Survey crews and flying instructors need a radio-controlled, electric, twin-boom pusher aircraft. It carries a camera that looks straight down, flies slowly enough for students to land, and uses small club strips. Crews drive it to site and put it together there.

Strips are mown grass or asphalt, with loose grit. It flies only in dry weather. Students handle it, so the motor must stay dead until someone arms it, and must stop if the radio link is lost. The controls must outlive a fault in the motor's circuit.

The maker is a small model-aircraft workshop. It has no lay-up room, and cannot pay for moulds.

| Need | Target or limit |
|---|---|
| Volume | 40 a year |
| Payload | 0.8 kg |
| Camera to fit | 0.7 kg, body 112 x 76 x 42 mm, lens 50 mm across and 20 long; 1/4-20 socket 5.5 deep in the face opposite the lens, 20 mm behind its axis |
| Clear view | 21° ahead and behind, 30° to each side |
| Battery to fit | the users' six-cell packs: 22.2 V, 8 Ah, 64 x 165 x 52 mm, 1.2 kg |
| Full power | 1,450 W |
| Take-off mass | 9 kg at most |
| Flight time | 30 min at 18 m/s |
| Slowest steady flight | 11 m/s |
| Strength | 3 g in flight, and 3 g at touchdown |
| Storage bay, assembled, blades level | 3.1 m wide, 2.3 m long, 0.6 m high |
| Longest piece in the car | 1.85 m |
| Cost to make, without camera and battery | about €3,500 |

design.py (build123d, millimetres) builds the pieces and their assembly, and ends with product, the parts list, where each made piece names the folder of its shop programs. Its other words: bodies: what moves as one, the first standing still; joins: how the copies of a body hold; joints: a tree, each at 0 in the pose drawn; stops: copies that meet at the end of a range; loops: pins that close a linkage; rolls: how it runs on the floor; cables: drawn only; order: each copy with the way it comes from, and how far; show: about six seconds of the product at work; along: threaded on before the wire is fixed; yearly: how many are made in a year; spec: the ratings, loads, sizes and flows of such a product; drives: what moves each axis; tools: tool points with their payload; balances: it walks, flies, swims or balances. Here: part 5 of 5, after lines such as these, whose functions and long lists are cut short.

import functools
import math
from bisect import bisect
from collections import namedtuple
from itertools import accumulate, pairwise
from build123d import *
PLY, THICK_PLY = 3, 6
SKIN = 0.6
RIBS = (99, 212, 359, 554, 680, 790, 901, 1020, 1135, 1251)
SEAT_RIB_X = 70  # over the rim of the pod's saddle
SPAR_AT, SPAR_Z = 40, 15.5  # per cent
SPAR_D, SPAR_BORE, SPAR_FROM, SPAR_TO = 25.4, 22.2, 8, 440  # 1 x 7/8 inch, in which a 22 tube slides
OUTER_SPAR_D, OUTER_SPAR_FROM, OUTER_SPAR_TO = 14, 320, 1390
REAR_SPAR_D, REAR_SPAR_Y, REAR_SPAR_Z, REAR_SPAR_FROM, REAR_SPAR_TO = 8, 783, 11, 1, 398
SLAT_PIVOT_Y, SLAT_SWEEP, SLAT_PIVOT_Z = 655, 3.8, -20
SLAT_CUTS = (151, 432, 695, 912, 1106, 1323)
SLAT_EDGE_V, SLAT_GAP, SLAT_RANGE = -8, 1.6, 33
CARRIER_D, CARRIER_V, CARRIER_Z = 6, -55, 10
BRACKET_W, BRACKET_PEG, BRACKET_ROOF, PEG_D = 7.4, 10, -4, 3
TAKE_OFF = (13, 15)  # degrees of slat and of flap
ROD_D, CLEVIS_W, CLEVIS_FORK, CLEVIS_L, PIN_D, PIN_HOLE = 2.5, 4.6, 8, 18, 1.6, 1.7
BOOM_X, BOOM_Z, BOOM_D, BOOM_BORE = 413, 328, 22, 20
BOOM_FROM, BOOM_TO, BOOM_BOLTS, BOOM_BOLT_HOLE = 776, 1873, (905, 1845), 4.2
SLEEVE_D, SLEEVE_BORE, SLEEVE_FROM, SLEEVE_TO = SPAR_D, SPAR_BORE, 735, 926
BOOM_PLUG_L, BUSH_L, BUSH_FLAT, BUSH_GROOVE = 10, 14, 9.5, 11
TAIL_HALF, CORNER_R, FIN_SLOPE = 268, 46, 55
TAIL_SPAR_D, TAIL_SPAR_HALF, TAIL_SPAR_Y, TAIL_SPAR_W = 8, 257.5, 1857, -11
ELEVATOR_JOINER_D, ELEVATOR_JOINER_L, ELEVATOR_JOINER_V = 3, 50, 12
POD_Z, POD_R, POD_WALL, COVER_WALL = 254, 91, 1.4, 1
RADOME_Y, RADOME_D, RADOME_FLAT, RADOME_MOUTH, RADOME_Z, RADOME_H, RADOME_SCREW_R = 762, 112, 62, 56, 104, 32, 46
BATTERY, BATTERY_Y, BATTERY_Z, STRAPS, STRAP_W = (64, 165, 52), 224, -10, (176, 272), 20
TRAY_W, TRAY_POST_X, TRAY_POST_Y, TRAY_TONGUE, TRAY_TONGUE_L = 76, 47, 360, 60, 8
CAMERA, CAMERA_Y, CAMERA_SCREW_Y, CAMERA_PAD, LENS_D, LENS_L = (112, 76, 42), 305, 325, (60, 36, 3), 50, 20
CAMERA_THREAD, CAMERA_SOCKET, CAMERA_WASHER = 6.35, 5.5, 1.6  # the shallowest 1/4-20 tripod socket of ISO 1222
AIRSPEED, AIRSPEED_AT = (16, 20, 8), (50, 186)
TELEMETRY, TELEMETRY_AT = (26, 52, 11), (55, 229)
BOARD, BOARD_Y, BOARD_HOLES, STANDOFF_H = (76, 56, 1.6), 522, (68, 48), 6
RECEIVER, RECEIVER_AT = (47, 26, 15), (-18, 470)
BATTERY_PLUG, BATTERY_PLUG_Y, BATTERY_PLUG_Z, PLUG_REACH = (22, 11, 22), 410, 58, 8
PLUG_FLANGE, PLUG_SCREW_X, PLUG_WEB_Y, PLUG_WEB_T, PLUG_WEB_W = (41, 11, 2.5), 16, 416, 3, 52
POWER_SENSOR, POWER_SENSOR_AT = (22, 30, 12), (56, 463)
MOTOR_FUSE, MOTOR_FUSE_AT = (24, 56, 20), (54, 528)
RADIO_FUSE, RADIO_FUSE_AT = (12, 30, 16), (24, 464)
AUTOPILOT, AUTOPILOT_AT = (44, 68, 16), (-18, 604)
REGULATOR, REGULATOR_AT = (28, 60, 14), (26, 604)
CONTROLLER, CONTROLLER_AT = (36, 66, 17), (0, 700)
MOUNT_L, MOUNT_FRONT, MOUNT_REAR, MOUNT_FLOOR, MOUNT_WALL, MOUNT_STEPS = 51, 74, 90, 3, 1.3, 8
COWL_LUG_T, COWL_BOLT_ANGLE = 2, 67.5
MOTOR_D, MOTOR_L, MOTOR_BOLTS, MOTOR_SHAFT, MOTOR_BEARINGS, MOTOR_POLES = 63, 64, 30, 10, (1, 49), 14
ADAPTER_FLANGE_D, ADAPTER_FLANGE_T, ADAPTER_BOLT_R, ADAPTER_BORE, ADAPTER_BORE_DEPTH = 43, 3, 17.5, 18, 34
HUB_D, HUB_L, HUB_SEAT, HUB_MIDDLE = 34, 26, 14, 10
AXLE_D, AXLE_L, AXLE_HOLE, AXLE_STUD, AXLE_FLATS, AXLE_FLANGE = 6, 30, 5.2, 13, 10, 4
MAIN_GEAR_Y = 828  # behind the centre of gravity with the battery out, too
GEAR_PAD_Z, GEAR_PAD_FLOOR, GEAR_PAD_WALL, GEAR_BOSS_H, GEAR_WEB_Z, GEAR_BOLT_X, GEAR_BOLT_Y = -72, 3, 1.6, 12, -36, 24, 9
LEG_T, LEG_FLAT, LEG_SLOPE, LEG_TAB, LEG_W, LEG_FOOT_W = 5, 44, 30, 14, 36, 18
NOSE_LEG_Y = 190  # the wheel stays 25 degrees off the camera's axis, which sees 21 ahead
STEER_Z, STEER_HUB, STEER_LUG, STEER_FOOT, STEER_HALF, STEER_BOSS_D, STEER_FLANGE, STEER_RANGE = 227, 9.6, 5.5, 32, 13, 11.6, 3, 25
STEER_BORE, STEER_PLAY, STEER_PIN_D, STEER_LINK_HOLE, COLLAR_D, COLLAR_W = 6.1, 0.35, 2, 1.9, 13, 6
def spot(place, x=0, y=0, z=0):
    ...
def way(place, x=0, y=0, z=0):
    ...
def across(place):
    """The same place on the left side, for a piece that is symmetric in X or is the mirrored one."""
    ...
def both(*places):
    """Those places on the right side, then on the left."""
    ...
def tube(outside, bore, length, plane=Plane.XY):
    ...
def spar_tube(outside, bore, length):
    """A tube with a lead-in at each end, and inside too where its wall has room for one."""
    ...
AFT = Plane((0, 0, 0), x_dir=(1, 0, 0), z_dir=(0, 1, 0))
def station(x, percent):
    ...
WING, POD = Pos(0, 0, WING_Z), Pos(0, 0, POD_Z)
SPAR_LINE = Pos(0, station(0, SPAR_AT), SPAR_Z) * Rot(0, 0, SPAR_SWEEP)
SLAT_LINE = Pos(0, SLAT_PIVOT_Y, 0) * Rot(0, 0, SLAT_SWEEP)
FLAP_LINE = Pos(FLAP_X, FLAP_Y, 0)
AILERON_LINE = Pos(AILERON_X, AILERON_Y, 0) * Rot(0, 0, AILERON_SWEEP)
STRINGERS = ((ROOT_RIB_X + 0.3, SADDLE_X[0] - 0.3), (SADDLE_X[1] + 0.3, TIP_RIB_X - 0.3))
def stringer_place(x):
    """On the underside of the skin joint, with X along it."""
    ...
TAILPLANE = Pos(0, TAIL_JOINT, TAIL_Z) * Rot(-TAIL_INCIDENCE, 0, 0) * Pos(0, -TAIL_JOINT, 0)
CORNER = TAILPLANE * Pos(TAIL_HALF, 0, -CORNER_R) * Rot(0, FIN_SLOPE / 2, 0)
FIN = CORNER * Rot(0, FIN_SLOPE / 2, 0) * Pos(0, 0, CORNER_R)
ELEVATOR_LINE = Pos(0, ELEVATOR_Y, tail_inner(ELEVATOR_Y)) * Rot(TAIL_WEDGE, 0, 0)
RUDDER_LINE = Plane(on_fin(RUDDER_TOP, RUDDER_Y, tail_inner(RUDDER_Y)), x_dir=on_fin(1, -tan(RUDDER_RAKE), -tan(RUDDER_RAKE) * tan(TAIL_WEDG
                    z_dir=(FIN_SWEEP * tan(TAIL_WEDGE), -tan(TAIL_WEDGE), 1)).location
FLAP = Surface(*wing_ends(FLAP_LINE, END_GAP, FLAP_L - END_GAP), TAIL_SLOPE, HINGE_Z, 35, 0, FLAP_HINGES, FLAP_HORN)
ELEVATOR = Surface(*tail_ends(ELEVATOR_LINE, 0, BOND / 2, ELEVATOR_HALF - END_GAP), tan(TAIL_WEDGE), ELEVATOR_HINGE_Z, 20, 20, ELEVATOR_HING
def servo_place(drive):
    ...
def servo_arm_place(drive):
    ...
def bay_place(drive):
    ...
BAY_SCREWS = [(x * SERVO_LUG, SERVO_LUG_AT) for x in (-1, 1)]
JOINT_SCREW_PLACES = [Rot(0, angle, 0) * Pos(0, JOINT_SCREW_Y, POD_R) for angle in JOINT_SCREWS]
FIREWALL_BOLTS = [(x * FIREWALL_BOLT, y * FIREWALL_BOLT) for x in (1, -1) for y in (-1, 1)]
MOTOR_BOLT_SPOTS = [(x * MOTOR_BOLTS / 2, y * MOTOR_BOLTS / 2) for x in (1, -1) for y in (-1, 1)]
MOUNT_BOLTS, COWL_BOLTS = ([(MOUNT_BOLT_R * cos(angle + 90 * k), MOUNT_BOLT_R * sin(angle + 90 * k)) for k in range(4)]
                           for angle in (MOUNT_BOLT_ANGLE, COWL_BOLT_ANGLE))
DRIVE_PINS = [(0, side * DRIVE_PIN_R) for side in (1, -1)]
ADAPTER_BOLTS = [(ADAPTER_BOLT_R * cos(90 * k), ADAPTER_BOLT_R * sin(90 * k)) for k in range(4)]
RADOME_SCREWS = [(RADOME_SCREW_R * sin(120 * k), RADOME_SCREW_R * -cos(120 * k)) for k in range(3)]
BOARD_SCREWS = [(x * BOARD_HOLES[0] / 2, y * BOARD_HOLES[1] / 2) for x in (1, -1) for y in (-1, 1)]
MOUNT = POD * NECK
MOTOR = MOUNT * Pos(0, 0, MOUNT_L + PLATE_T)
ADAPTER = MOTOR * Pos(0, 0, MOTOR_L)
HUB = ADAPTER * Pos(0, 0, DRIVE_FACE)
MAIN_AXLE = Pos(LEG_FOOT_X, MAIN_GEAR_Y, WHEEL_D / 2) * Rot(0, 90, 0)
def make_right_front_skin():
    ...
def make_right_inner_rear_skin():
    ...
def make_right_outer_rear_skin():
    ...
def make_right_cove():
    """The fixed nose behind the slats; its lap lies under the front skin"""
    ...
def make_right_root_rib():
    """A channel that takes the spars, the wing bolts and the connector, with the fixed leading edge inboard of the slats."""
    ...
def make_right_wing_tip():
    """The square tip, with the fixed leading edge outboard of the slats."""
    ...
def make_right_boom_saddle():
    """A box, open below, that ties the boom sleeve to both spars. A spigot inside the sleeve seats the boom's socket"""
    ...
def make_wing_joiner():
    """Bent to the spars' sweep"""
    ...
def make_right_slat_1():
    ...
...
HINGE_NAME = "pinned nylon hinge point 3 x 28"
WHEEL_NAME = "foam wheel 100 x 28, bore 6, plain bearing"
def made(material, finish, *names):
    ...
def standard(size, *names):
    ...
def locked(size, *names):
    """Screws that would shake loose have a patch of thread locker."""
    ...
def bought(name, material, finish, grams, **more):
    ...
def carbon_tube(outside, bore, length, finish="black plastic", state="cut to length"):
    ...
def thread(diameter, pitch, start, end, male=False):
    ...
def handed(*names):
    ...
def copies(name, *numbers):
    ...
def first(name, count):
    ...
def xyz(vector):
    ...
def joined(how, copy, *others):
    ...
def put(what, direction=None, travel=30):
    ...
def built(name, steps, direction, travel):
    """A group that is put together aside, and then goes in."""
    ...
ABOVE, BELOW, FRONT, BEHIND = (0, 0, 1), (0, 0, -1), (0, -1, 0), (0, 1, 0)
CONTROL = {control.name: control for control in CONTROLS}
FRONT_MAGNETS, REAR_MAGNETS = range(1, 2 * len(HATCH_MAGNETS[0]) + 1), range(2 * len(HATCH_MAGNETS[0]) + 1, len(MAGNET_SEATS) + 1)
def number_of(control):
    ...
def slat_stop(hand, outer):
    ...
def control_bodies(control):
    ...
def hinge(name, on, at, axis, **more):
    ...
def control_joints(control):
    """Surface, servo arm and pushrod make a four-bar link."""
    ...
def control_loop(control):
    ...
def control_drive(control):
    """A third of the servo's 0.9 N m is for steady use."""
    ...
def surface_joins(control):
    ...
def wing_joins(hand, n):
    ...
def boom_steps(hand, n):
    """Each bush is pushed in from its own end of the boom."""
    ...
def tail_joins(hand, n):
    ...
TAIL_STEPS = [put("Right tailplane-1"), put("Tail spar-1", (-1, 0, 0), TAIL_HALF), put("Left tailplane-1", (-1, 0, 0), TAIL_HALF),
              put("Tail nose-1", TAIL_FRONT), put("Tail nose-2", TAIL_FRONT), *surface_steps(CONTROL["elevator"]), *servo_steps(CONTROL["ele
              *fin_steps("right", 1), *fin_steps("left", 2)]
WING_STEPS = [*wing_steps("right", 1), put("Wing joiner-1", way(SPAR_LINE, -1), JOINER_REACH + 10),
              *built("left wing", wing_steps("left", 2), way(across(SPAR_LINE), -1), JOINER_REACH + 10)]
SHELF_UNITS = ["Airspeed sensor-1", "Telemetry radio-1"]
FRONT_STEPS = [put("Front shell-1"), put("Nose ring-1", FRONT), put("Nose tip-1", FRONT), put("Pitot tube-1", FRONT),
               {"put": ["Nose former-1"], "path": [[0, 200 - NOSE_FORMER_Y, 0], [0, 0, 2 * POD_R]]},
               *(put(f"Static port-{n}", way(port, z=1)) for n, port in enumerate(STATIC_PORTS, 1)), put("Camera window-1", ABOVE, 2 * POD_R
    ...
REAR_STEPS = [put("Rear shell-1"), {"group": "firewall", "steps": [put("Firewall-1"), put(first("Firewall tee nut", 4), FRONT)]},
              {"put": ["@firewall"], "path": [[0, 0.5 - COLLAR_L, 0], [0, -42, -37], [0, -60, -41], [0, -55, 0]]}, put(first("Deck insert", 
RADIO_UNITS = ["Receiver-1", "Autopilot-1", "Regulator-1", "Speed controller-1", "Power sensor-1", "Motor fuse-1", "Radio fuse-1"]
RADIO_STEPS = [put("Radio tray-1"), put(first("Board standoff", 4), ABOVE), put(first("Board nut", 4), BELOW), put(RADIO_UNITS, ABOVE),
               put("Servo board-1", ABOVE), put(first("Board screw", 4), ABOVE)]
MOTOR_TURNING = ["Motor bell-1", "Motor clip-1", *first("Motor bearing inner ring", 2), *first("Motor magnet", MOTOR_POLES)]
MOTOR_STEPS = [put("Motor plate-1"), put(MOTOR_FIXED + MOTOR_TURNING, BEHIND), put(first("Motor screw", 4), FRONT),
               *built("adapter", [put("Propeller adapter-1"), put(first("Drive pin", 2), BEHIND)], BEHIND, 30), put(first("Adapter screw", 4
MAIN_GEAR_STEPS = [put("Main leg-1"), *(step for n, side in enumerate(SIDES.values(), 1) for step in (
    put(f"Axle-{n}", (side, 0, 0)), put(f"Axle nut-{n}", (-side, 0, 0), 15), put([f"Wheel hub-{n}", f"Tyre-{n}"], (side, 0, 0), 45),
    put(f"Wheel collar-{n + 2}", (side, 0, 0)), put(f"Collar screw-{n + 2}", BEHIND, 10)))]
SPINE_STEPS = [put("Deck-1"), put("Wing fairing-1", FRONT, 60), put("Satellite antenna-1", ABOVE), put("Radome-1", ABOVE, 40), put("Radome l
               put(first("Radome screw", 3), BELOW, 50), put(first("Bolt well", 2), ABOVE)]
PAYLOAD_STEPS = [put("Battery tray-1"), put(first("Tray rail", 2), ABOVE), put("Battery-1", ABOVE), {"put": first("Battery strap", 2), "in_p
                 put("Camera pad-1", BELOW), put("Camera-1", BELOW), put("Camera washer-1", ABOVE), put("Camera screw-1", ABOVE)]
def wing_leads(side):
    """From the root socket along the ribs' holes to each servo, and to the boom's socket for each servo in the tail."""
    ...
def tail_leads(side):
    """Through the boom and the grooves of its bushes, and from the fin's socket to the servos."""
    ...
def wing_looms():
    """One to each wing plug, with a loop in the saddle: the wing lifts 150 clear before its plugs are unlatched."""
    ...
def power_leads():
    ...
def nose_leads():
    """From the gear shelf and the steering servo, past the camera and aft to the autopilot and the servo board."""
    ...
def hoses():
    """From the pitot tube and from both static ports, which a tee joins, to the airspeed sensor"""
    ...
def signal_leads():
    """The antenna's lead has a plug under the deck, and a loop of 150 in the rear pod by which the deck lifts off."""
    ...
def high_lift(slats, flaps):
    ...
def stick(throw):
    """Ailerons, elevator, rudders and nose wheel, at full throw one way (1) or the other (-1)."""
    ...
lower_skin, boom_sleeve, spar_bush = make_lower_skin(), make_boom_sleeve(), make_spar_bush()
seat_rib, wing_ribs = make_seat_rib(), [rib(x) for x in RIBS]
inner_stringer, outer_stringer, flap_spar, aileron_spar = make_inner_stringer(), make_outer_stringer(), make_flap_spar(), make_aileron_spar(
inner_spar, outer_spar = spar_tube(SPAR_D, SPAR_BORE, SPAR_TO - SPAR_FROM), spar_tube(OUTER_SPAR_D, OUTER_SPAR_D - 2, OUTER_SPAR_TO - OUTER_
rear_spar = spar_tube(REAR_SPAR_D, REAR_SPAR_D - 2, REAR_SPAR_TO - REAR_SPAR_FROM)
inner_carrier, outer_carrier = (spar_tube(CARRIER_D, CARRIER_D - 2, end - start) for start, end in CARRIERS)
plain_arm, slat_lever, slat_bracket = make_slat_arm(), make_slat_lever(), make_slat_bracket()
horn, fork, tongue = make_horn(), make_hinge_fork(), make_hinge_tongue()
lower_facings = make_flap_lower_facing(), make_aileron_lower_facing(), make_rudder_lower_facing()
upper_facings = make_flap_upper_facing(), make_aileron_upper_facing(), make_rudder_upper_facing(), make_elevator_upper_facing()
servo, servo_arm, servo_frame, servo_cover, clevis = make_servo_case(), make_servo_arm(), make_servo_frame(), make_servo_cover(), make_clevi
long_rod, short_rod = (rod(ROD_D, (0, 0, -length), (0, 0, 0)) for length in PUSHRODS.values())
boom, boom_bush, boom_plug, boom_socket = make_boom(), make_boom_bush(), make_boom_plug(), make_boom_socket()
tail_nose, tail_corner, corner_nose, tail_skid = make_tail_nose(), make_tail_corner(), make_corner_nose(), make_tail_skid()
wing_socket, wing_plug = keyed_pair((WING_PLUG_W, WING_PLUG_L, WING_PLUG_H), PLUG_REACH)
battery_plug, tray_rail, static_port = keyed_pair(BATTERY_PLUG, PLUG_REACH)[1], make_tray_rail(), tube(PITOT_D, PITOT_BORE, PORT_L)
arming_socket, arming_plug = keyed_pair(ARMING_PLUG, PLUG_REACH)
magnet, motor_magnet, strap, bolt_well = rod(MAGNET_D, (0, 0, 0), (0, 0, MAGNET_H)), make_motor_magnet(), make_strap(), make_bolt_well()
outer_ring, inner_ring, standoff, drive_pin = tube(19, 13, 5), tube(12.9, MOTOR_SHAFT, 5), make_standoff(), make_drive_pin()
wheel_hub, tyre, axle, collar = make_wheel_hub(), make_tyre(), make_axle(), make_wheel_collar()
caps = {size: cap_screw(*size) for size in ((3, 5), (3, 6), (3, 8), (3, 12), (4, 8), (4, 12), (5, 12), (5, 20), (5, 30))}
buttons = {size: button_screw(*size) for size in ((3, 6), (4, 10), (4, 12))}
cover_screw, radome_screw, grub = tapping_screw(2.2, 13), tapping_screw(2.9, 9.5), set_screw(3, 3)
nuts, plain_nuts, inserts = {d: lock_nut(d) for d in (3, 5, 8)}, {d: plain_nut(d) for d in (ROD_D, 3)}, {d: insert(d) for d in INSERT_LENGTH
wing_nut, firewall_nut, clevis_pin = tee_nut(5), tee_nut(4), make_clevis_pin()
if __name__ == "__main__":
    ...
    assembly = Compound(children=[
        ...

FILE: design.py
        *[POD * Pos(*seat) * inserts[5] for seat in WELL_SEATS],  # Deck insert
        PLINTH * make_radome(),  # Radome-1
        PLINTH * Pos(0, 0, RADOME_H) * make_radome_lid(),  # Radome lid-1
        PLINTH * make_antenna(),  # Satellite antenna-1
        *[PLINTH * Pos(x, y, -1.5) * TURNED_OVER * radome_screw for x, y in RADOME_SCREWS],  # Radome screw
        POD * make_battery_tray(),  # Battery tray-1
        *[place * tray_rail for place in both(POD * Pos((TRAY_W - PLY) / 2, 0, BATTERY_Z))],  # Tray rail
        *[post * inserts[3] for post in TRAY_POSTS],  # Tray insert
        *[post * Pos(0, 0, PLY) * caps[3, 8] for post in TRAY_POSTS],  # Tray screw
        POD * Pos(0, BATTERY_Y, BATTERY_Z) * unit(BATTERY, 4),  # Battery-1
        *[POD * Pos(0, y, BATTERY_Z) * strap for y in STRAPS],  # Battery strap
        CAMERA_TOP * Pos(0, CAMERA_SCREW_Y) * make_camera_pad(),  # Camera pad-1
        CAMERA_TOP * Pos(0, CAMERA_Y) * make_camera(),  # Camera-1
        POD * Pos(0, CAMERA_SCREW_Y, BATTERY_Z) * tube(12, 6.4, CAMERA_WASHER),  # Camera washer-1
        POD * Pos(0, CAMERA_SCREW_Y, BATTERY_Z + CAMERA_WASHER) * screw(CAMERA_THREAD, 12, 12, 3.4, 4, True),  # Camera screw-1
        SHELF * Pos(*AIRSPEED_AT) * unit(AIRSPEED),  # Airspeed sensor-1
        SHELF * Pos(*TELEMETRY_AT) * unit(TELEMETRY),  # Telemetry radio-1
        POD * make_radio_tray(),  # Radio tray-1
        RADIO * Pos(*RECEIVER_AT) * unit(RECEIVER),  # Receiver-1
        RADIO * Pos(*AUTOPILOT_AT) * unit(AUTOPILOT),  # Autopilot-1
        RADIO * Pos(*REGULATOR_AT) * unit(REGULATOR),  # Regulator-1
        RADIO * Pos(*CONTROLLER_AT) * unit(CONTROLLER),  # Speed controller-1
        BOARD_PLACE * make_servo_board(),  # Servo board-1
        *[BOARD_PLACE * Pos(x, y, -STANDOFF_H) * standoff for x, y in BOARD_SCREWS],  # Board standoff
        *[BOARD_PLACE * Pos(x, y, BOARD[2]) * caps[3, 5] for x, y in BOARD_SCREWS],  # Board screw
        *[BOARD_PLACE * Pos(x, y, -STANDOFF_H - PLY) * TURNED_OVER * plain_nuts[3] for x, y in BOARD_SCREWS],  # Board nut
        RADIO * Pos(*MOTOR_FUSE_AT) * unit(MOTOR_FUSE),  # Motor fuse-1
        RADIO * Pos(*RADIO_FUSE_AT) * unit(RADIO_FUSE),  # Radio fuse-1
        RADIO * Pos(*POWER_SENSOR_AT) * unit(POWER_SENSOR),  # Power sensor-1
        BATTERY_SOCKET * make_battery_socket(),  # Battery socket-1
        *[seat * Pos(0, 0, PLUG_FLANGE[2]) * caps[3, 12] for seat in PLUG_SEATS],  # Socket screw
        *[seat * Pos(0, 0, -PLUG_WEB_T) * TURNED_OVER * nuts[3] for seat in PLUG_SEATS],  # Socket nut
        BATTERY_SOCKET * battery_plug,  # Battery plug-1
        ARMING_SOCKET * arming_socket,  # Arming socket-1
        ARMING_SOCKET * arming_plug,  # Arming plug-1
        FIREWALL * make_firewall(),  # Firewall-1
        *[FIREWALL * Pos(x, y) * TURNED_OVER * firewall_nut for x, y in FIREWALL_BOLTS],  # Firewall tee nut
        MOUNT * make_motor_mount(),  # Motor mount-1
        *[MOUNT * Pos(x, y, MOUNT_FLOOR) * caps[4, 12] for x, y in FIREWALL_BOLTS],  # Mount screw
        MOUNT * Pos(0, 0, MOUNT_L) * make_motor_plate(),  # Motor plate-1
        *[MOUNT * Pos(x, y, MOUNT_L) * TURNED_OVER * caps[4, 8] for x, y in MOTOR_BOLT_SPOTS],  # Motor screw
        *[MOTOR * Pos(x, y) * caps[3, 8] for x, y in MOUNT_BOLTS],  # Plate screw
        MOUNT * Pos(0, 0, MOUNT_L) * make_cowl(),  # Cowl-1
        *[MOTOR * Pos(x, y, COWL_LUG_T) * caps[3, 6] for x, y in COWL_BOLTS],  # Cowl screw
        MOTOR * make_motor_base(),  # Motor base-1
        MOTOR * make_motor_stator(),  # Motor stator-1
        *[MOTOR * Pos(0, 0, z) * outer_ring for z in MOTOR_BEARINGS],  # Motor bearing outer ring
        *[MOTOR * Pos(0, 0, z) * inner_ring for z in MOTOR_BEARINGS],  # Motor bearing inner ring
        MOTOR * make_motor_bell(),  # Motor bell-1
        *[MOTOR * Rot(0, 0, 360 * k / MOTOR_POLES) * motor_magnet for k in range(MOTOR_POLES)],  # Motor magnet
        MOTOR * make_motor_clip(),  # Motor clip-1
        ADAPTER * make_propeller_adapter(),  # Propeller adapter-1
        *[ADAPTER * Pos(x, y, ADAPTER_FLANGE_T) * caps[3, 8] for x, y in ADAPTER_BOLTS],  # Adapter screw
        *[HUB * Pos(x, y) * drive_pin for x, y in DRIVE_PINS],  # Drive pin
        HUB * make_propeller(),  # Propeller-1
        HUB * Pos(0, 0, HUB_SEAT) * tube(16, 8.4, 1.6),  # Propeller washer-1
        HUB * Pos(0, 0, HUB_SEAT + 1.6) * nuts[8],  # Propeller nut-1
        POD * Pos(0, MAIN_GEAR_Y, GEAR_PAD_Z) * make_main_leg(),  # Main leg-1
        *[seat * inserts[4] for seat in GEAR_SEATS],  # Leg insert
        *[seat * Pos(0, 0, LEG_T) * buttons[4, 12] for seat in GEAR_SEATS],  # Leg screw
        *[place * axle for place in both(MAIN_AXLE)],  # Axle
        *[place * nuts[5] for place in both(MAIN_AXLE * Pos(0, 0, -LEG_T) * TURNED_OVER)],  # Axle nut
        *[place * wheel_hub for place in WHEELS],  # Wheel hub
        *[place * tyre for place in WHEELS],  # Tyre
        Pos(0, NOSE_LEG_Y, 0) * make_nose_leg(),  # Nose leg-1
        *[place * collar for place in COLLARS],  # Wheel collar
        *[place * Pos(0, AXLE_D / 2 + 3, 0) * AFT.location * grub for place in COLLARS],  # Collar screw
        STEERING * make_steering_block(),  # Steering block-1
        *[seat * Pos(0, 0, STEER_FLANGE) * caps[3, 12] for seat in STEER_SEATS],  # Block screw
        *[seat * Pos(0, 0, -PLY) * TURNED_OVER * nuts[3] for seat in STEER_SEATS],  # Block nut
        STEERING * make_steering_arm(),  # Steering arm-1
        STEERING * OUTWARD * Pos(0, 0, -7) * tube(STEER_PIN_D, 1.2, 14),  # Steering pin-1
        *[place * lower_skin for place in (WING, WING * Pos(0, 0, SKIN) * Rot(0, 180, 0))],  # Lower skin
        WING * make_right_root_rib(),  # Right root rib-1
        WING * make_left_root_rib(),  # Left root rib-1
        *[place * seat_rib for place in both(WING * Pos(SEAT_RIB_X, 0, 0))],  # Seat rib
        *[place * wing_ribs[0] for place in both(WING * Pos(RIBS[0], 0, 0))],  # Rib 1
        *[place * wing_ribs[1] for place in both(WING * Pos(RIBS[1], 0, 0))],  # Rib 2
        *[place * wing_ribs[2] for place in both(WING * Pos(RIBS[2], 0, 0))],  # Rib 3
        *[place * wing_ribs[3] for place in both(WING * Pos(RIBS[3], 0, 0))],  # Rib 4
        *[place * wing_ribs[4] for place in both(WING * Pos(RIBS[4], 0, 0))],  # Rib 5
        *[place * wing_ribs[5] for place in both(WING * Pos(RIBS[5], 0, 0))],  # Rib 6
        *[place * wing_ribs[6] for place in both(WING * Pos(RIBS[6], 0, 0))],  # Rib 7
        *[place * wing_ribs[7] for place in both(WING * Pos(RIBS[7], 0, 0))],  # Rib 8
        *[place * wing_ribs[8] for place in both(WING * Pos(RIBS[8], 0, 0))],  # Rib 9
        *[place * wing_ribs[9] for place in both(WING * Pos(RIBS[9], 0, 0))],  # Rib 10
        WING * make_right_boom_saddle(),  # Right boom saddle-1
        WING * make_left_boom_saddle(),  # Left boom saddle-1
        WING * make_right_wing_tip(),  # Right wing tip-1
        WING * make_left_wing_tip(),  # Left wing tip-1
        WING * make_right_cove(),  # Right cove-1
        WING * make_left_cove(),  # Left cove-1
        WING * make_right_front_skin(),  # Right front skin-1
        WING * make_left_front_skin(),  # Left front skin-1
        WING * make_right_inner_rear_skin(),  # Right inner rear skin-1
        WING * make_left_inner_rear_skin(),  # Left inner rear skin-1
        WING * make_right_outer_rear_skin(),  # Right outer rear skin-1
        WING * make_left_outer_rear_skin(),  # Left outer rear skin-1
        WING * make_right_slat_1(),  # Right slat 1-1
        WING * make_left_slat_1(),  # Left slat 1-1
        WING * make_right_slat_2(),  # Right slat 2-1
        WING * make_left_slat_2(),  # Left slat 2-1
        WING * make_right_slat_3(),  # Right slat 3-1
        WING * make_left_slat_3(),  # Left slat 3-1
        WING * make_right_slat_4(),  # Right slat 4-1
        WING * make_left_slat_4(),  # Left slat 4-1
        WING * make_right_slat_5(),  # Right slat 5-1
        WING * make_left_slat_5(),  # Left slat 5-1
        *[place * inner_spar for place in both(WING * SPAR_LINE * Pos(SPAR_FROM, 0, 0) * OUTWARD)],  # Inner spar
        *[place * spar_bush for place in both(WING * SPAR_LINE * Pos(OUTER_SPAR_FROM, 0, 0) * OUTWARD)],  # Spar bush
        *[place * outer_spar for place in both(WING * SPAR_LINE * Pos(OUTER_SPAR_FROM, 0, 0) * OUTWARD)],  # Outer spar
        *[place * rear_spar for place in both(WING * Pos(REAR_SPAR_FROM, REAR_SPAR_Y, REAR_SPAR_Z) * OUTWARD)],  # Rear spar
        WING * Pos(0, station(0, SPAR_AT), SPAR_Z) * make_wing_joiner(),  # Wing joiner-1
        *[place * inner_stringer for place in both(WING * stringer_place(sum(STRINGERS[0]) / 2))],  # Inner stringer
        *[place * outer_stringer for place in both(WING * stringer_place(sum(STRINGERS[1]) / 2))],  # Outer stringer
        *[place * flap_spar for place in hinge_spar_places(FLAP_LINE)],  # Flap spar
        *[place * aileron_spar for place in hinge_spar_places(AILERON_LINE)],  # Aileron spar
        *[place * wing_socket for place in WING_PLUGS],  # Wing socket
        *[place * wing_plug for place in WING_PLUGS],  # Wing plug
        *[place * inner_carrier for place in both(WING * SLAT_LINE * Pos(CARRIERS[0][0], CARRIER_V, CARRIER_Z) * OUTWARD)],  # Inner slat carrier
        *[place * outer_carrier for place in both(WING * SLAT_LINE * Pos(CARRIERS[1][0], CARRIER_V, CARRIER_Z) * OUTWARD)],  # Outer slat carrier
        *[place * plain_arm for place in SLAT_ARM_PLACES],  # Slat arm
        *[place * slat_lever for place in SLAT_LEVER_PLACES],  # Slat lever
        *[place * slat_bracket for place in SLAT_PIVOT_PLACES],  # Slat bracket
        *[place * Pos(BRACKET_W / 2, 0, SLAT_PIVOT_Z) * OUTWARD * caps[3, 12] for place in SLAT_PIVOT_PLACES],  # Slat pivot screw
        *[place * Pos(-BRACKET_W / 2, 0, SLAT_PIVOT_Z) * Rot(0, -90, 0) * nuts[3] for place in SLAT_PIVOT_PLACES],  # Slat pivot nut
        WING * FLAP_LINE * make_right_flap(),  # Right flap-1
        across(WING * FLAP_LINE) * make_left_flap(),  # Left flap-1
        WING * AILERON_LINE * make_right_aileron(),  # Right aileron-1
        across(WING * AILERON_LINE) * make_left_aileron(),  # Left aileron-1
        *[place * lower_facings[0] for place in FLAP_FACINGS[0]],  # Flap lower facing
        *[place * upper_facings[0] for place in FLAP_FACINGS[1]],  # Flap upper facing
        *[place * lower_facings[1] for place in AILERON_FACINGS[0]],  # Aileron lower facing
        *[place * upper_facings[1] for place in AILERON_FACINGS[1]],  # Aileron upper facing
        *[place * boom_sleeve for place in both(Pos(BOOM_X, SLEEVE_FROM, BOOM_Z) * AFT.location)],  # Boom sleeve
        *[place * boom for place in BOOMS],  # Boom
        *[place * boom_plug for place in BOOM_ENDS],  # Boom plug
        *[place * boom_socket for place in BOOM_ENDS],  # Boom socket
        *[place * boom_bush for place in BOOM_BUSHES],  # Boom bush
        *[place * Pos(0, BUSH_FLAT, 0) * AFT.location * inserts[4] for place in BOOM_BUSHES],  # Boom insert
        *[place * buttons[4, 10] for place in SLEEVE_BOLTS],  # Sleeve bolt
        *[place * buttons[4, 10] for place in FIN_BOLTS],  # Fin bolt
        TAILPLANE * make_right_tailplane(),  # Right tailplane-1
        TAILPLANE * make_left_tailplane(),  # Left tailplane-1
        TAILPLANE * Pos(-TAIL_SPAR_HALF, TAIL_SPAR_Y, TAIL_SPAR_W) * OUTWARD * spar_tube(TAIL_SPAR_D, TAIL_SPAR_D - 2, 2 * TAIL_SPAR_HALF),  # Tail spar-1
        *[place * tail_nose for place in both(TAILPLANE * Pos(TAIL_HALF / 2, 0, 0))],  # Tail nose
        *[place * tail_corner for place in both(CORNER)],  # Tail corner
        *[place * corner_nose for place in both(CORNER)],  # Corner nose
        FIN * make_right_fin(),  # Right fin-1
        across(FIN) * make_left_fin(),  # Left fin-1
        FIN * make_right_fin_nose(),  # Right fin nose-1
        across(FIN) * make_left_fin_nose(),  # Left fin nose-1
        *[place * tail_skid for place in both(Pos(BOOM_X, 0, BOOM_Z))],  # Tail skid
        TAILPLANE * ELEVATOR_LINE * make_right_elevator(),  # Right elevator-1
        TAILPLANE * ELEVATOR_LINE * make_left_elevator(),  # Left elevator-1
        TAILPLANE * ELEVATOR_LINE * Pos(0, ELEVATOR_JOINER_V, ELEVATOR_JOINER_Z) * make_elevator_joiner(),  # Elevator joiner-1
        FIN * RUDDER_LINE * make_right_rudder(),  # Right rudder-1
        across(FIN * RUDDER_LINE) * make_left_rudder(),  # Left rudder-1
        ELEVATOR_FACINGS[0][0] * make_elevator_lower_facing(),  # Elevator lower facing-1
        *[place * upper_facings[3] for place in ELEVATOR_FACINGS[1]],  # Elevator upper facing
        *[place * lower_facings[2] for place in RUDDER_FACINGS[0]],  # Rudder lower facing
        *[place * upper_facings[2] for place in RUDDER_FACINGS[1]],  # Rudder upper facing
        *[hinge[0] * fork for hinge in HINGES],  # Hinge fork
        *[hinge[0] * tongue for hinge in HINGES],  # Hinge tongue
        *[placed(control, control.drive.line) * horn for control in HORNED],  # Horn
        *[placed(control, bay_place(control.drive)) * servo_frame for control in FRAMED],  # Servo frame
        *[placed(control, servo_place(control.drive)) * servo for control in CONTROLS],  # Servo
        *[placed(control, servo_arm_place(control.drive)) * servo_arm for control in CONTROLS],  # Servo arm
        *[placed(control, bay_place(control.drive)) * servo_cover for control in CONTROLS],  # Servo cover
        *[placed(c, bay_place(c.drive)) * Pos(x, y) * TURNED_OVER * cover_screw for c in CONTROLS for x, y in BAY_SCREWS],  # Cover screw
        *[place * clevis for place in CLEVISES],  # Clevis
        *[place * Pos(0, 0, CLEVIS_W / 2) * clevis_pin for place in CLEVISES],  # Clevis pin
        *[place * Pos(0, CLEVIS_L, 0) * AFT.location * plain_nuts[ROD_D] for place in CLEVISES],  # Jam nut
        *[pushrod_place(control) * long_rod for control in LONG_LINKED],  # Long pushrod
        *[pushrod_place(control) * short_rod for control in SHORT_LINKED],  # Short pushrod
    ])

product = {
    "name": "Twin-boom pusher drone",
    "yearly": 40,
    "pieces": {
        **made("PA12", PAINT, "Saddle shell", "Rear shell", "Middle shell", "Front shell", "Nose ring", "Nose tip", "Front hatch", "Rear hatch",
               "Wing fairing", "Deck", "Radome", "Radome lid", "Cowl", "Tail nose", "Tail corner", "Corner nose", "Slat bracket", "Servo cover",
               *handed("root rib", "wing tip", "tailplane", "fin", "fin nose", *[f"slat {k}" for k in range(1, len(SLAT_CUTS))])),

        **made("PA12", "white plastic", "Spar bush", "Boom bush", "Servo frame", "Steering block", "Steering arm", *handed("boom saddle")),
        **made("plywood", PAINT, "Lower skin", *handed(*SKINS),
               *[f"{kind} {face} facing" for kind in ("Flap", "Aileron", "Elevator", "Rudder") for face in ("lower", "upper")]),
        **made("plywood", "plywood", "Nose former", "Gear former", "Gear shelf", "Wing former", "Main former", "Front nut plate", "Rear nut plate",
               "Firewall", "Battery tray", "Tray rail", "Radio tray", "Seat rib", *[f"Rib {k}" for k in range(1, len(RIBS) + 1)]),
        **made("spruce", "spruce", "Inner stringer", "Outer stringer", "Flap spar", "Aileron spar"),
        **made("foam", "#d0d0d0 plastic", *handed("flap", "aileron", "elevator", "rudder")),
        **made("phenolic laminate", "brown plastic", "Horn", "Slat arm", "Slat lever", "Tail skid"),
        **made("aluminium 6061-T6", "black anodised", "Bolt well"),
        **made("aluminium 6061-T6", "aluminium", "Motor mount", "Motor plate", "Wing joiner"),
        **made("aluminium 7075-T6", "aluminium", "Propeller adapter", "Main leg"),
        **made("alloy steel 42CrMo4", "blackened steel", "Nose leg"),
        **made("mild steel", PAINT, "Ballast plate"),
        **made("rubber", "black rubber", "Camera pad"),
        **made("FR4", "green plastic", "Servo board"),
        "Inner spar": carbon_tube(SPAR_D, SPAR_BORE, SPAR_TO - SPAR_FROM),
        "Outer spar": carbon_tube(OUTER_SPAR_D, OUTER_SPAR_D - 2, OUTER_SPAR_TO - OUTER_SPAR_FROM),
        "Rear spar": carbon_tube(REAR_SPAR_D, REAR_SPAR_D - 2, REAR_SPAR_TO - REAR_SPAR_FROM),
        "Tail spar": carbon_tube(TAIL_SPAR_D, TAIL_SPAR_D - 2, 2 * TAIL_SPAR_HALF),
        "Inner slat carrier": carbon_tube(CARRIER_D, CARRIER_D - 2, CARRIERS[0][1] - CARRIERS[0][0]),
        "Outer slat carrier": carbon_tube(CARRIER_D, CARRIER_D - 2, CARRIERS[1][1] - CARRIERS[1][0]),
        "Boom": carbon_tube(BOOM_D, BOOM_BORE, BOOM_TO - BOOM_FROM, PAINT, "cut, drilled and notched, ends ground to h9 and left bare"),
        "Boom sleeve": carbon_tube(SLEEVE_D, SLEEVE_BORE, SLEEVE_TO - SLEEVE_FROM, "#707070 paint", "cut, drilled and notched"),
        "Elevator joiner": bought("carbon fibre rod 3 x 50", "carbon fibre", "black plastic", 0.5),
        "Motor base": bought(MOTOR_NAME, "aluminium 7075", "black anodised", 78, threads=[thread(4, 0.7, (x, y, 0), (x, y, 7)) for x, y in MOTOR_BOLT_SPOTS]),
        "Motor stator": bought(MOTOR_NAME, "copper on silicon steel", "copper", 230),
        "Motor bell": bought(MOTOR_NAME, "aluminium and steel", "grey anodised", 125,
                             threads=[thread(3, 0.5, (x, y, MOTOR_L), (x, y, MOTOR_L - 7)) for x, y in ADAPTER_BOLTS]),
        "Motor magnet": bought(MOTOR_NAME, "neodymium", "nickel", 6),
        "Motor bearing outer ring": bought(MOTOR_NAME, "bearing steel", "steel", 3.5),
        "Motor bearing inner ring": bought(MOTOR_NAME, "bearing steel", "steel", 2),
        "Motor clip": bought(MOTOR_NAME, "spring steel", "blackened steel", 0.5),
        "Propeller": bought("two-blade pusher propeller 22.5 x 26 inch, carbon, bore 10, hub drilled for two pins", "carbon fibre", PAINT, 110),
        "Drive pin": bought("half-length grooved pin ISO 8741 3 x 10", "steel", "steel", 0.5),
        "Servo": bought(SERVO_NAME, "aluminium and pa6", "black plastic", 22),
        "Servo arm": bought(SERVO_NAME, "pa6, glass-filled", "white plastic", 2),
        "Clevis": bought("nylon clevis M2.5", "pa6", "black plastic", 0.3, threads=[thread(ROD_D, 0.45, (0, CLEVIS_L, 0), (0, CLEVIS_FORK, 0))]),
        "Clevis pin": bought("knurled steel pin 1.6 x 4.6", "steel", "steel", 0.1),
        "Hinge fork": bought(HINGE_NAME, "pa6", "white plastic", 0.12),
        "Hinge tongue": bought(HINGE_NAME, "pa6", "white plastic", 0.1),
        "Wheel hub": bought(WHEEL_NAME, "pa6", "white plastic", 22),
        "Tyre": bought(WHEEL_NAME, "foam", "black rubber", 20),
        "Axle": bought("bolt-on wheel axle 6 x 37, hexagon 10, M5 stud, hardened", "alloy steel 10.9", "zinc steel", 12.8,
                       threads=[thread(5, 0.8, (0, 0, -2), (0, 0, -AXLE_STUD), True)]),
        "Wheel collar": bought("wheel collar 6 x 13 x 6, tapped M3", "aluminium", "aluminium", 1.7,
                               threads=[thread(3, 0.5, (0, COLLAR_D / 2, 0), (0, AXLE_D / 2, 0))]),
        "Steering pin": bought("slotted spring pin ISO 8752 2 x 14, heavy duty, 2.82 kN", "spring steel", "oiled spring steel", 0.2, flexible=True),
        "Saddle tee nut": bought("tee nut M5 x 6, four prongs, steel", "mild steel", "zinc steel", 2.5,
                                 threads=[thread(5, 0.8, (0, 0, 1.2), (0, 0, 0.2 - THICK_PLY))]),
        "Firewall tee nut": bought("tee nut M4 x 6, four prongs, steel", "mild steel", "zinc steel", 1.9,
                                   threads=[thread(4, 0.7, (0, 0, 1.2), (0, 0, 0.2 - THICK_PLY))]),
        "Board standoff": bought("male-female hexagon standoff M3 x 6 + 6, 5.5 across flats, brass, with locking patch", "brass", "brass", 1.4,
                                 threads=[thread(3, 0.5, (0, 0, -0.75), (0, 0, -6), True), thread(3, 0.5, (0, 0, STANDOFF_H), (0, 0, STANDOFF_H - 4.5))]),
        "Battery": bought("lithium polymer battery pack 6S 22.2 V 8 Ah 25C, with protection board and thermistor", "lithium polymer", "blue plastic", 1200),
        "Battery strap": bought("hook-and-loop strap 20 x 300", "fabric", "black fabric", 5),
        "Camera": bought("survey camera, 23.5 x 15.6 sensor, 20 mm lens and its own battery, 1/4-20 socket", "magnesium and glass", "black plastic", 700,
                         threads=[thread(CAMERA_THREAD, 1.27, (0, CAMERA_SCREW_Y - CAMERA_Y, 0), (0, CAMERA_SCREW_Y - CAMERA_Y, -CAMERA_SOCKET))]),
        "Camera screw": bought("button head screw 1/4-20 x 12", "stainless steel", "steel", 4.5,
                               threads=[thread(CAMERA_THREAD, 1.27, (0, 0, 0), (0, 0, -12), True)]),
        "Camera window": bought("coated optical window 55 x 2", "glass", "clear", 12),
        "Pitot tube": bought("brass tube 3 x 2 x 25", "brass", "brass", 0.8),
        "Static port": bought("brass tube 3 x 2 x 12", "brass", "brass", 0.4),
        "Airspeed sensor": bought("differential pressure airspeed sensor, 5 V, 0.01 A", "abs", "black plastic", 5),
        "Telemetry radio": bought("telemetry radio 868 MHz with built-in antenna, 5 V, 0.1 A", "abs", "black plastic", 16),
        "Power sensor": bought("voltage and current sensor 22.2 V, 100 A", "abs", "black plastic", 15),
        "Receiver": bought("radio receiver 2.4 GHz, 16 channels, 6 V, with failsafe", "abs", "black plastic", 16),
        "Autopilot": bought("autopilot with inertial sensors and barometer, 14 outputs, 6 V", "abs", "dark grey plastic", 45),
        "Regulator": bought("switching regulator 22.2 V to 6 V, 15 A, 20 A peak, short-circuit proof", "aluminium", "blue anodised", 40),
        "Second battery": bought("lithium polymer battery pack 2S 7.4 V 0.85 Ah 25C", "lithium polymer", "blue plastic", 52),
        "Second regulator": bought("low-drop regulator 7.4 V to 5.5 V, 15 A, 20 A peak, short-circuit proof", "aluminium", "blue anodised", 20),
        "Speed controller": bought("brushless speed controller 6S 22.2 V, 80 A, with low-voltage cut-off and brake", "aluminium", "red anodised", 82),
        "Satellite antenna": bought("satellite receiver with patch antenna and compass, 5 V", "abs", "black plastic", 30),
        "Motor fuse": bought("bolt-down fuse 80 A, 32 V, in a holder with a lid", "pa6", "black plastic", 30),
        "Radio fuse": bought("mini blade fuse 7.5 A, 32 V, in a holder with a lid", "pa6", "black plastic", 6),
        "Battery socket": bought("flanged panel socket XT90, 90 A", "pa6", "yellow plastic", 10),
        "Battery plug": bought("plug XT90, 90 A", "pa6", "yellow plastic", 7),
        "Arming socket": bought("panel socket XT90, 90 A", "pa6", "yellow plastic", 8),
        "Arming plug": bought("anti-spark arming switch plug XT90-S, bridged, with pre-charge resistor, 90 A", "pa6", "red plastic", 8),
        "Wing socket": bought("keyed wing socket, 18 poles, 5 A", "pa6", "green plastic", 4),
        "Wing plug": bought("keyed wing plug with latch, 18 poles, 5 A", "pa6", "green plastic", 5),
        "Boom socket": bought("keyed round panel socket 22, D-shaped shank 14, 6 poles, 5 A", "pa6", "black plastic", 3),
        "Boom plug": bought("keyed round plug 20, 6 poles, 5 A", "pa6", "black plastic", 3),
        **standard("MAGNET 6x3", "Shell magnet", "Hatch magnet"),
        **standard("INSERT M3x5", "Shell insert", "Tray insert", "Fairing insert"),
        **standard("INSERT M4x6", "Leg insert", "Boom insert"),
        **standard("INSERT M5x7", "Deck insert"),
        **locked("ISO4762 M3x5", "Board screw"),
        **locked("ISO4762 M3x6", "Cowl screw"),
        **locked("ISO4762 M3x8", "Tray screw", "Fairing screw", "Plate screw", "Adapter screw"),
        **standard("ISO4762 M3x12", "Block screw", "Slat pivot screw", "Socket screw"),
        **locked("ISO4762 M4x8", "Motor screw"),
        **locked("ISO4762 M4x12", "Mount screw"),
        **locked("ISO4762 M5x12", "Deck bolt"),
        **locked("ISO4762 M5x20", "Rear wing bolt"),
        **locked("ISO4762 M5x30", "Front wing bolt"),
        **locked("ISO7380 M3x6", "Shell screw"),
        **locked("ISO7380 M4x10", "Sleeve bolt", "Fin bolt"),
        **locked("ISO7380 M4x12", "Leg screw"),
        **locked("ISO4026 M3x3", "Collar screw"),
        **standard("TAPPING 2.2x13", "Cover screw"),
        **standard("TAPPING 2.9x9.5", "Radome screw"),
        **standard("ISO4032 M2.5", "Jam nut"),
        **standard("ISO4032 M3", "Board nut"),
        **standard("ISO10511 M3", "Block nut", "Slat pivot nut", "Socket nut"),
        **standard("ISO10511 M5", "Axle nut"),
        **standard("ISO10511 M8", "Propeller nut"),
        **standard("ISO7089 M6", "Camera washer"),
        **standard("ISO7089 M8", "Propeller washer"),
        **standard("ROD M2.5x50", "Long pushrod"),
        **standard("ROD M2.5x25", "Short pushrod"),
    },
    "bodies": {
        "airframe": ["Saddle shell-1"],
        "propeller": [*MOTOR_TURNING, "Propeller adapter-1", *first("Adapter screw", 4), *first("Drive pin", 2), "Propeller-1",
                      "Propeller washer-1", "Propeller nut-1"],
        **{name: members for control in CONTROLS for name, members in control_bodies(control).items()},
        **{f"{name} wheel": [f"Wheel hub-{n}", f"Tyre-{n}"] for n, name in enumerate((*SIDES, "nose"), 1)},
    },
    "joins": [
        *joined("glue", "Saddle shell-1", "Middle shell-1", "Rear shell-1", "Wing former-1", "Main former-1", "Front nut plate-1", "Rear nut plate-1"),
        *joined("glue", "Wing former-1", "Front nut plate-1", "Radio tray-1"), *joined("glue", "Main former-1", "Rear nut plate-1"),
        *joined("glue", "Front shell-1", "Nose ring-1", "Nose former-1", "Gear former-1", "Gear shelf-1", *copies("Shell magnet", *FRONT_MAGNETS)),
        *joined("glue", "Front shell-1", "Camera window-1", "Ballast plate-1", *first("Static port", 2)), *joined("glue", "Nose tip-1", "Pitot tube-1"),
        *joined("glue", "Middle shell-1", "Radio tray-1", "Arming socket-1", *copies("Shell magnet", *REAR_MAGNETS)),
        *joined("glue", "Front hatch-1", *copies("Hatch magnet", *FRONT_MAGNETS)), *joined("glue", "Rear hatch-1", *copies("Hatch magnet", *REAR_MAGNETS)),
        *([f"Shell magnet-{n}", f"Hatch magnet-{n}", "magnet"] for n in (*FRONT_MAGNETS, *REAR_MAGNETS)),
        *joined("glue", "Wing joiner-1", "Inner spar-1"), *joined("glue", "Nose ring-1", "Nose tip-1"), *joined("glue", "Rear shell-1", "Firewall-1"),
        *joined("glue", "Radome-1", "Radome lid-1"), *joined("glue", "Deck-1", "Wing fairing-1", *first("Bolt well", 2)),
        *joined("glue", "Gear former-1", "Gear shelf-1", f"Servo frame-{number_of(CONTROL['steering'])}"),
        *joined("glue", "Battery tray-1", "Camera pad-1", *first("Tray rail", 2)), *joined("glue", "Right tailplane-1", "Left tailplane-1"),
        *joined("glue", "Right elevator-1", "Left elevator-1"),
        # These units stick on pads of foam tape, from which they peel off to be changed; the second battery has hook-and-loop tape
        *joined("glue", "Ballast plate-1", "Second regulator-1", "Second battery-1"),
        *joined("glue", "Radio tray-1", *RADIO_UNITS), *joined("glue", "Gear shelf-1", *SHELF_UNITS), *joined("glue", "Deck-1", "Satellite antenna-1"),
        # The knurled inserts, those of the boom bushes too, are melted in, and the tee nuts hold by their prongs
        *joined("press", "Middle shell-1", *first("Shell insert", 4), "Fairing insert-1"), *joined("press", "Front shell-1", *first("Tray insert", 2)),
        *joined("press", "Saddle shell-1", *first("Leg insert", 4)), *joined("press", "Rear shell-1", *first("Deck insert", 2)),
        *joined("press", "Front nut plate-1", *first("Saddle tee nut", 2)), *joined("press", "Rear nut plate-1", *copies("Saddle tee nut", 3, 4)),
        *joined("press", "Firewall-1", *first("Firewall tee nut", 4)),
        *joined("press", "Steering pin-1", "Nose leg-1", "Steering arm-1"), *joined("press", "Propeller adapter-1", *first("Drive pin", 2)),
        # These plugs hold by their sprung contacts and the wing plugs by a latch; all come out by hand
        *joined("press", "Battery socket-1", "Battery plug-1"), *joined("press", "Arming socket-1", "Arming plug-1"),
        # The straps close by hook and loop
        *([strap, held, "tie"] for strap in first("Battery strap", 2) for held in ("Battery-1", "Battery tray-1")),
        *(join for n, hand in enumerate(SIDES, 1) for join in wing_joins(hand, n) + tail_joins(hand, n)),
        *([f"Hinge fork-{n}", fixed, "glue"] for n, (_, _, fixed, _) in enumerate(HINGES, 1)),
        *([f"Hinge tongue-{n}", moving, "glue"] for n, (_, _, _, moving) in enumerate(HINGES, 1)),
        *([clevis, pin, "press"] for clevis, pin in zip(first("Clevis", len(CLEVISES)), first("Clevis pin", len(CLEVISES)))),
        *(join for control in HORNED for join in surface_joins(control)),
    ],
    "joints": [
        hinge("propeller", "airframe", spot(HUB), BEHIND),
        *(joint for control in CONTROLS for joint in control_joints(control)),
        *(hinge(f"{name} wheel", on, spot(place), (1, 0, 0)) for name, on, place in zip((*SIDES, "nose"), ("airframe", "airframe", "steering"), WHEELS)),
    ],
    "stops": [slat_stop(hand, outer) for hand in SIDES for outer in (False, True)],
    "loops": [control_loop(control) for control in CONTROLS],
    # The motor gives 0.05 N m to the ampere. Its slow winding suits the coarse blades: at rest they take 3.3 N m and 65 A at 3320 rpm, and push with 51 N.
    "drives": [{"joint": "propeller", "by": ["Motor stator-1", "Motor bell-1"], "rated": 3.3, "peak": 4, "speed": 19900},
               *(control_drive(control) for control in CONTROLS)],
    "tools": [{"on": "Battery tray-1", "at": xyz(spot(POD, 0, CAMERA_Y, BATTERY_Z - CAMERA[2] / 2)), "payload_kg": 0.8}],
    "balances": True,  # it flies
    "rolls": {"along": list(FRONT), "wheels": [[f"{name} wheel", f"Tyre-{n}"] for n, name in enumerate((*SIDES, "nose"), 1)]},
    # Rails and leads
    # 22.2 V, 65 A at full throttle, 80 A peak: battery, XT90 plug, power sensor, 80 A fuse and arming plug in the plus lead, speed controller; 10 AWG.
    #     The arming plug goes in last and charges the controller through its resistor; pulling it cuts the motor.
    #     Three phase leads run through firewall, mount and motor plate to the stator. The controller brakes the motor electrically,
    #     and cuts it before the pack runs too low for the controls.
    # 6 V, 15 A (20 A peak): the regulator has its own 7.5 A fuse ahead of the motor's, so the controls outlive a fault in the drive.
    #     It feeds the servo board. Each of the twelve servos takes 1.2 A at stall, and has its own driver and potentiometer,
    #     its own 1.5 A resettable fuse on the board and its own three cores of 22 AWG, so a short takes out one servo only.
    #     The board's latching headers differ in size: 18 poles for the right wing plug, 16 for the left one, 4 for the steering servo.
    #     From each wing socket, four leads go to the slat, flap and aileron servos, and the others to the boom's socket:
    #     the right boom carries the elevator's and the right rudder's, the left boom the left rudder's.
    # 5.5 V, 15 A (20 A peak): the second battery and its regulator have their own input on the servo board. An ideal diode at each input
    #     keeps the two supplies apart, and the second one takes over when the first falls below 5.5 V.
    # 6 V, 0.7 A: through a 1.1 A resettable fuse and a latching 14-pole plug to the autopilot, which feeds and reads receiver, telemetry radio,
    #     airspeed sensor, power sensor and satellite antenna, triggers the camera, and gives the speed controller its pulses.
    #     Loss of the radio signal stops the motor.
    # The small plugs at the board, at the units, at each servo and in the antenna's lead, and the bullet plugs in the phase leads, are not drawn
    "cables": [*power_leads(), *signal_leads(), *nose_leads(), *hoses(), *wing_looms(), *wing_leads(1), *wing_leads(-1), *tail_leads(1), *tail_leads(-1)],
    "order": [
        put("Saddle shell-1"), put(first("Leg insert", 4), BELOW), put(["Wing former-1", "Main former-1"], ABOVE, 160),
        *built("front nut plate", [put("Front nut plate-1"), put(first("Saddle tee nut", 2), BELOW)], ABOVE, 30),
        *built("rear nut plate", [put("Rear nut plate-1"), put(copies("Saddle tee nut", 3, 4), BELOW)], ABOVE, 30),
        *built("rear pod", REAR_STEPS, BEHIND, 30), put("Middle shell-1", FRONT),
        *(put(f"Shell insert-{n}", way(place, z=1)) for n, place in enumerate(JOINT_SCREW_PLACES, 1)),
        put(copies("Shell magnet", *REAR_MAGNETS), ABOVE, 50), put("Fairing insert-1", ABOVE), put("Arming socket-1", BELOW),
        put("Battery socket-1", FRONT), put(first("Socket screw", 2), FRONT), {"put": first("Socket nut", 2), "path": [[0, 60, 0], [0, 0, 60]]},
        {"group": "radio", "steps": RADIO_STEPS}, {"put": ["@radio"], "path": [[0, 0, 8], [0, -330, 0]]},
        *built("front pod", FRONT_STEPS, FRONT, 40), *(put(f"Shell screw-{n}", way(place, z=1)) for n, place in enumerate(JOINT_SCREW_PLACES, 1)),
        *built("main gear", MAIN_GEAR_STEPS, BELOW, 30), put(first("Leg screw", 4), BELOW),
        {"group": "payload", "steps": PAYLOAD_STEPS}, {"put": ["@payload"], "path": [[0, TRAY_TONGUE_L + 1, 0], [0, 0, 2 * POD_R]]},
        put(first("Tray screw", 2), ABOVE, 110),
        put("Motor mount-1", BEHIND), put(first("Mount screw", 4), BEHIND, 70), *built("motor", MOTOR_STEPS, BEHIND, 30),
        put(first("Plate screw", 4), BEHIND), put("Cowl-1", BEHIND, 150), put(first("Cowl screw", 4), BEHIND, 120),
        *built("wing", WING_STEPS, ABOVE, 120), put([*first("Front wing bolt", 2), *first("Rear wing bolt", 2)], ABOVE, 50),
        *built("spine", SPINE_STEPS, ABOVE, 100), put(first("Deck bolt", 2), ABOVE), put("Fairing screw-1", ABOVE),
        *boom_steps("right", 1), *boom_steps("left", 2),
        put(first("Sleeve bolt", 2), BELOW), *built("tail", TAIL_STEPS, BEHIND, 80), put(first("Fin bolt", 2), BELOW, 40),
        put("Second battery-1", ABOVE, 60), {"put": ["Battery plug-1"], "path": [[0, -PLUG_REACH - 2, 0], [0, 0, 60]]},
        *built("front hatch", [put("Front hatch-1"), put(copies("Hatch magnet", *FRONT_MAGNETS), BELOW)], ABOVE, 60),
        *built("rear hatch", [put("Rear hatch-1"), put(copies("Hatch magnet", *REAR_MAGNETS), BELOW)], ABOVE, 60),
        put("Propeller-1", BEHIND, 40), put("Propeller washer-1", BEHIND), put("Propeller nut-1", BEHIND),
        put("Arming plug-1", BELOW),
    ],
    "show": [
        {"move": high_lift(SLAT_RANGE, FLAP.down), "seconds": 1.2},
        {"move": {**stick(1), "propeller": 180}, "seconds": 0.8},
        {"move": {**stick(-1), "propeller": 720}, "seconds": 1},
        {"move": {**stick(0), **high_lift(*TAKE_OFF), "propeller": 1440}, "seconds": 0.8},
        {"move": {"propeller": 5040, "roll": 900, "elevator": ELEVATOR.up}, "seconds": 2.4},
    ],
    # Leads and glue, some 300 g, are not among the pieces
    "spec": {"size": [2785, 2019, 522], "grams": 7900, "volts": 22.2, "watts": 1450,
             "loads": [{"on": "Propeller-1", "newtons": 52, "way": list(FRONT), "at": xyz(spot(HUB))}, {"joint": "propeller", "newton_metres": 4}]},
}
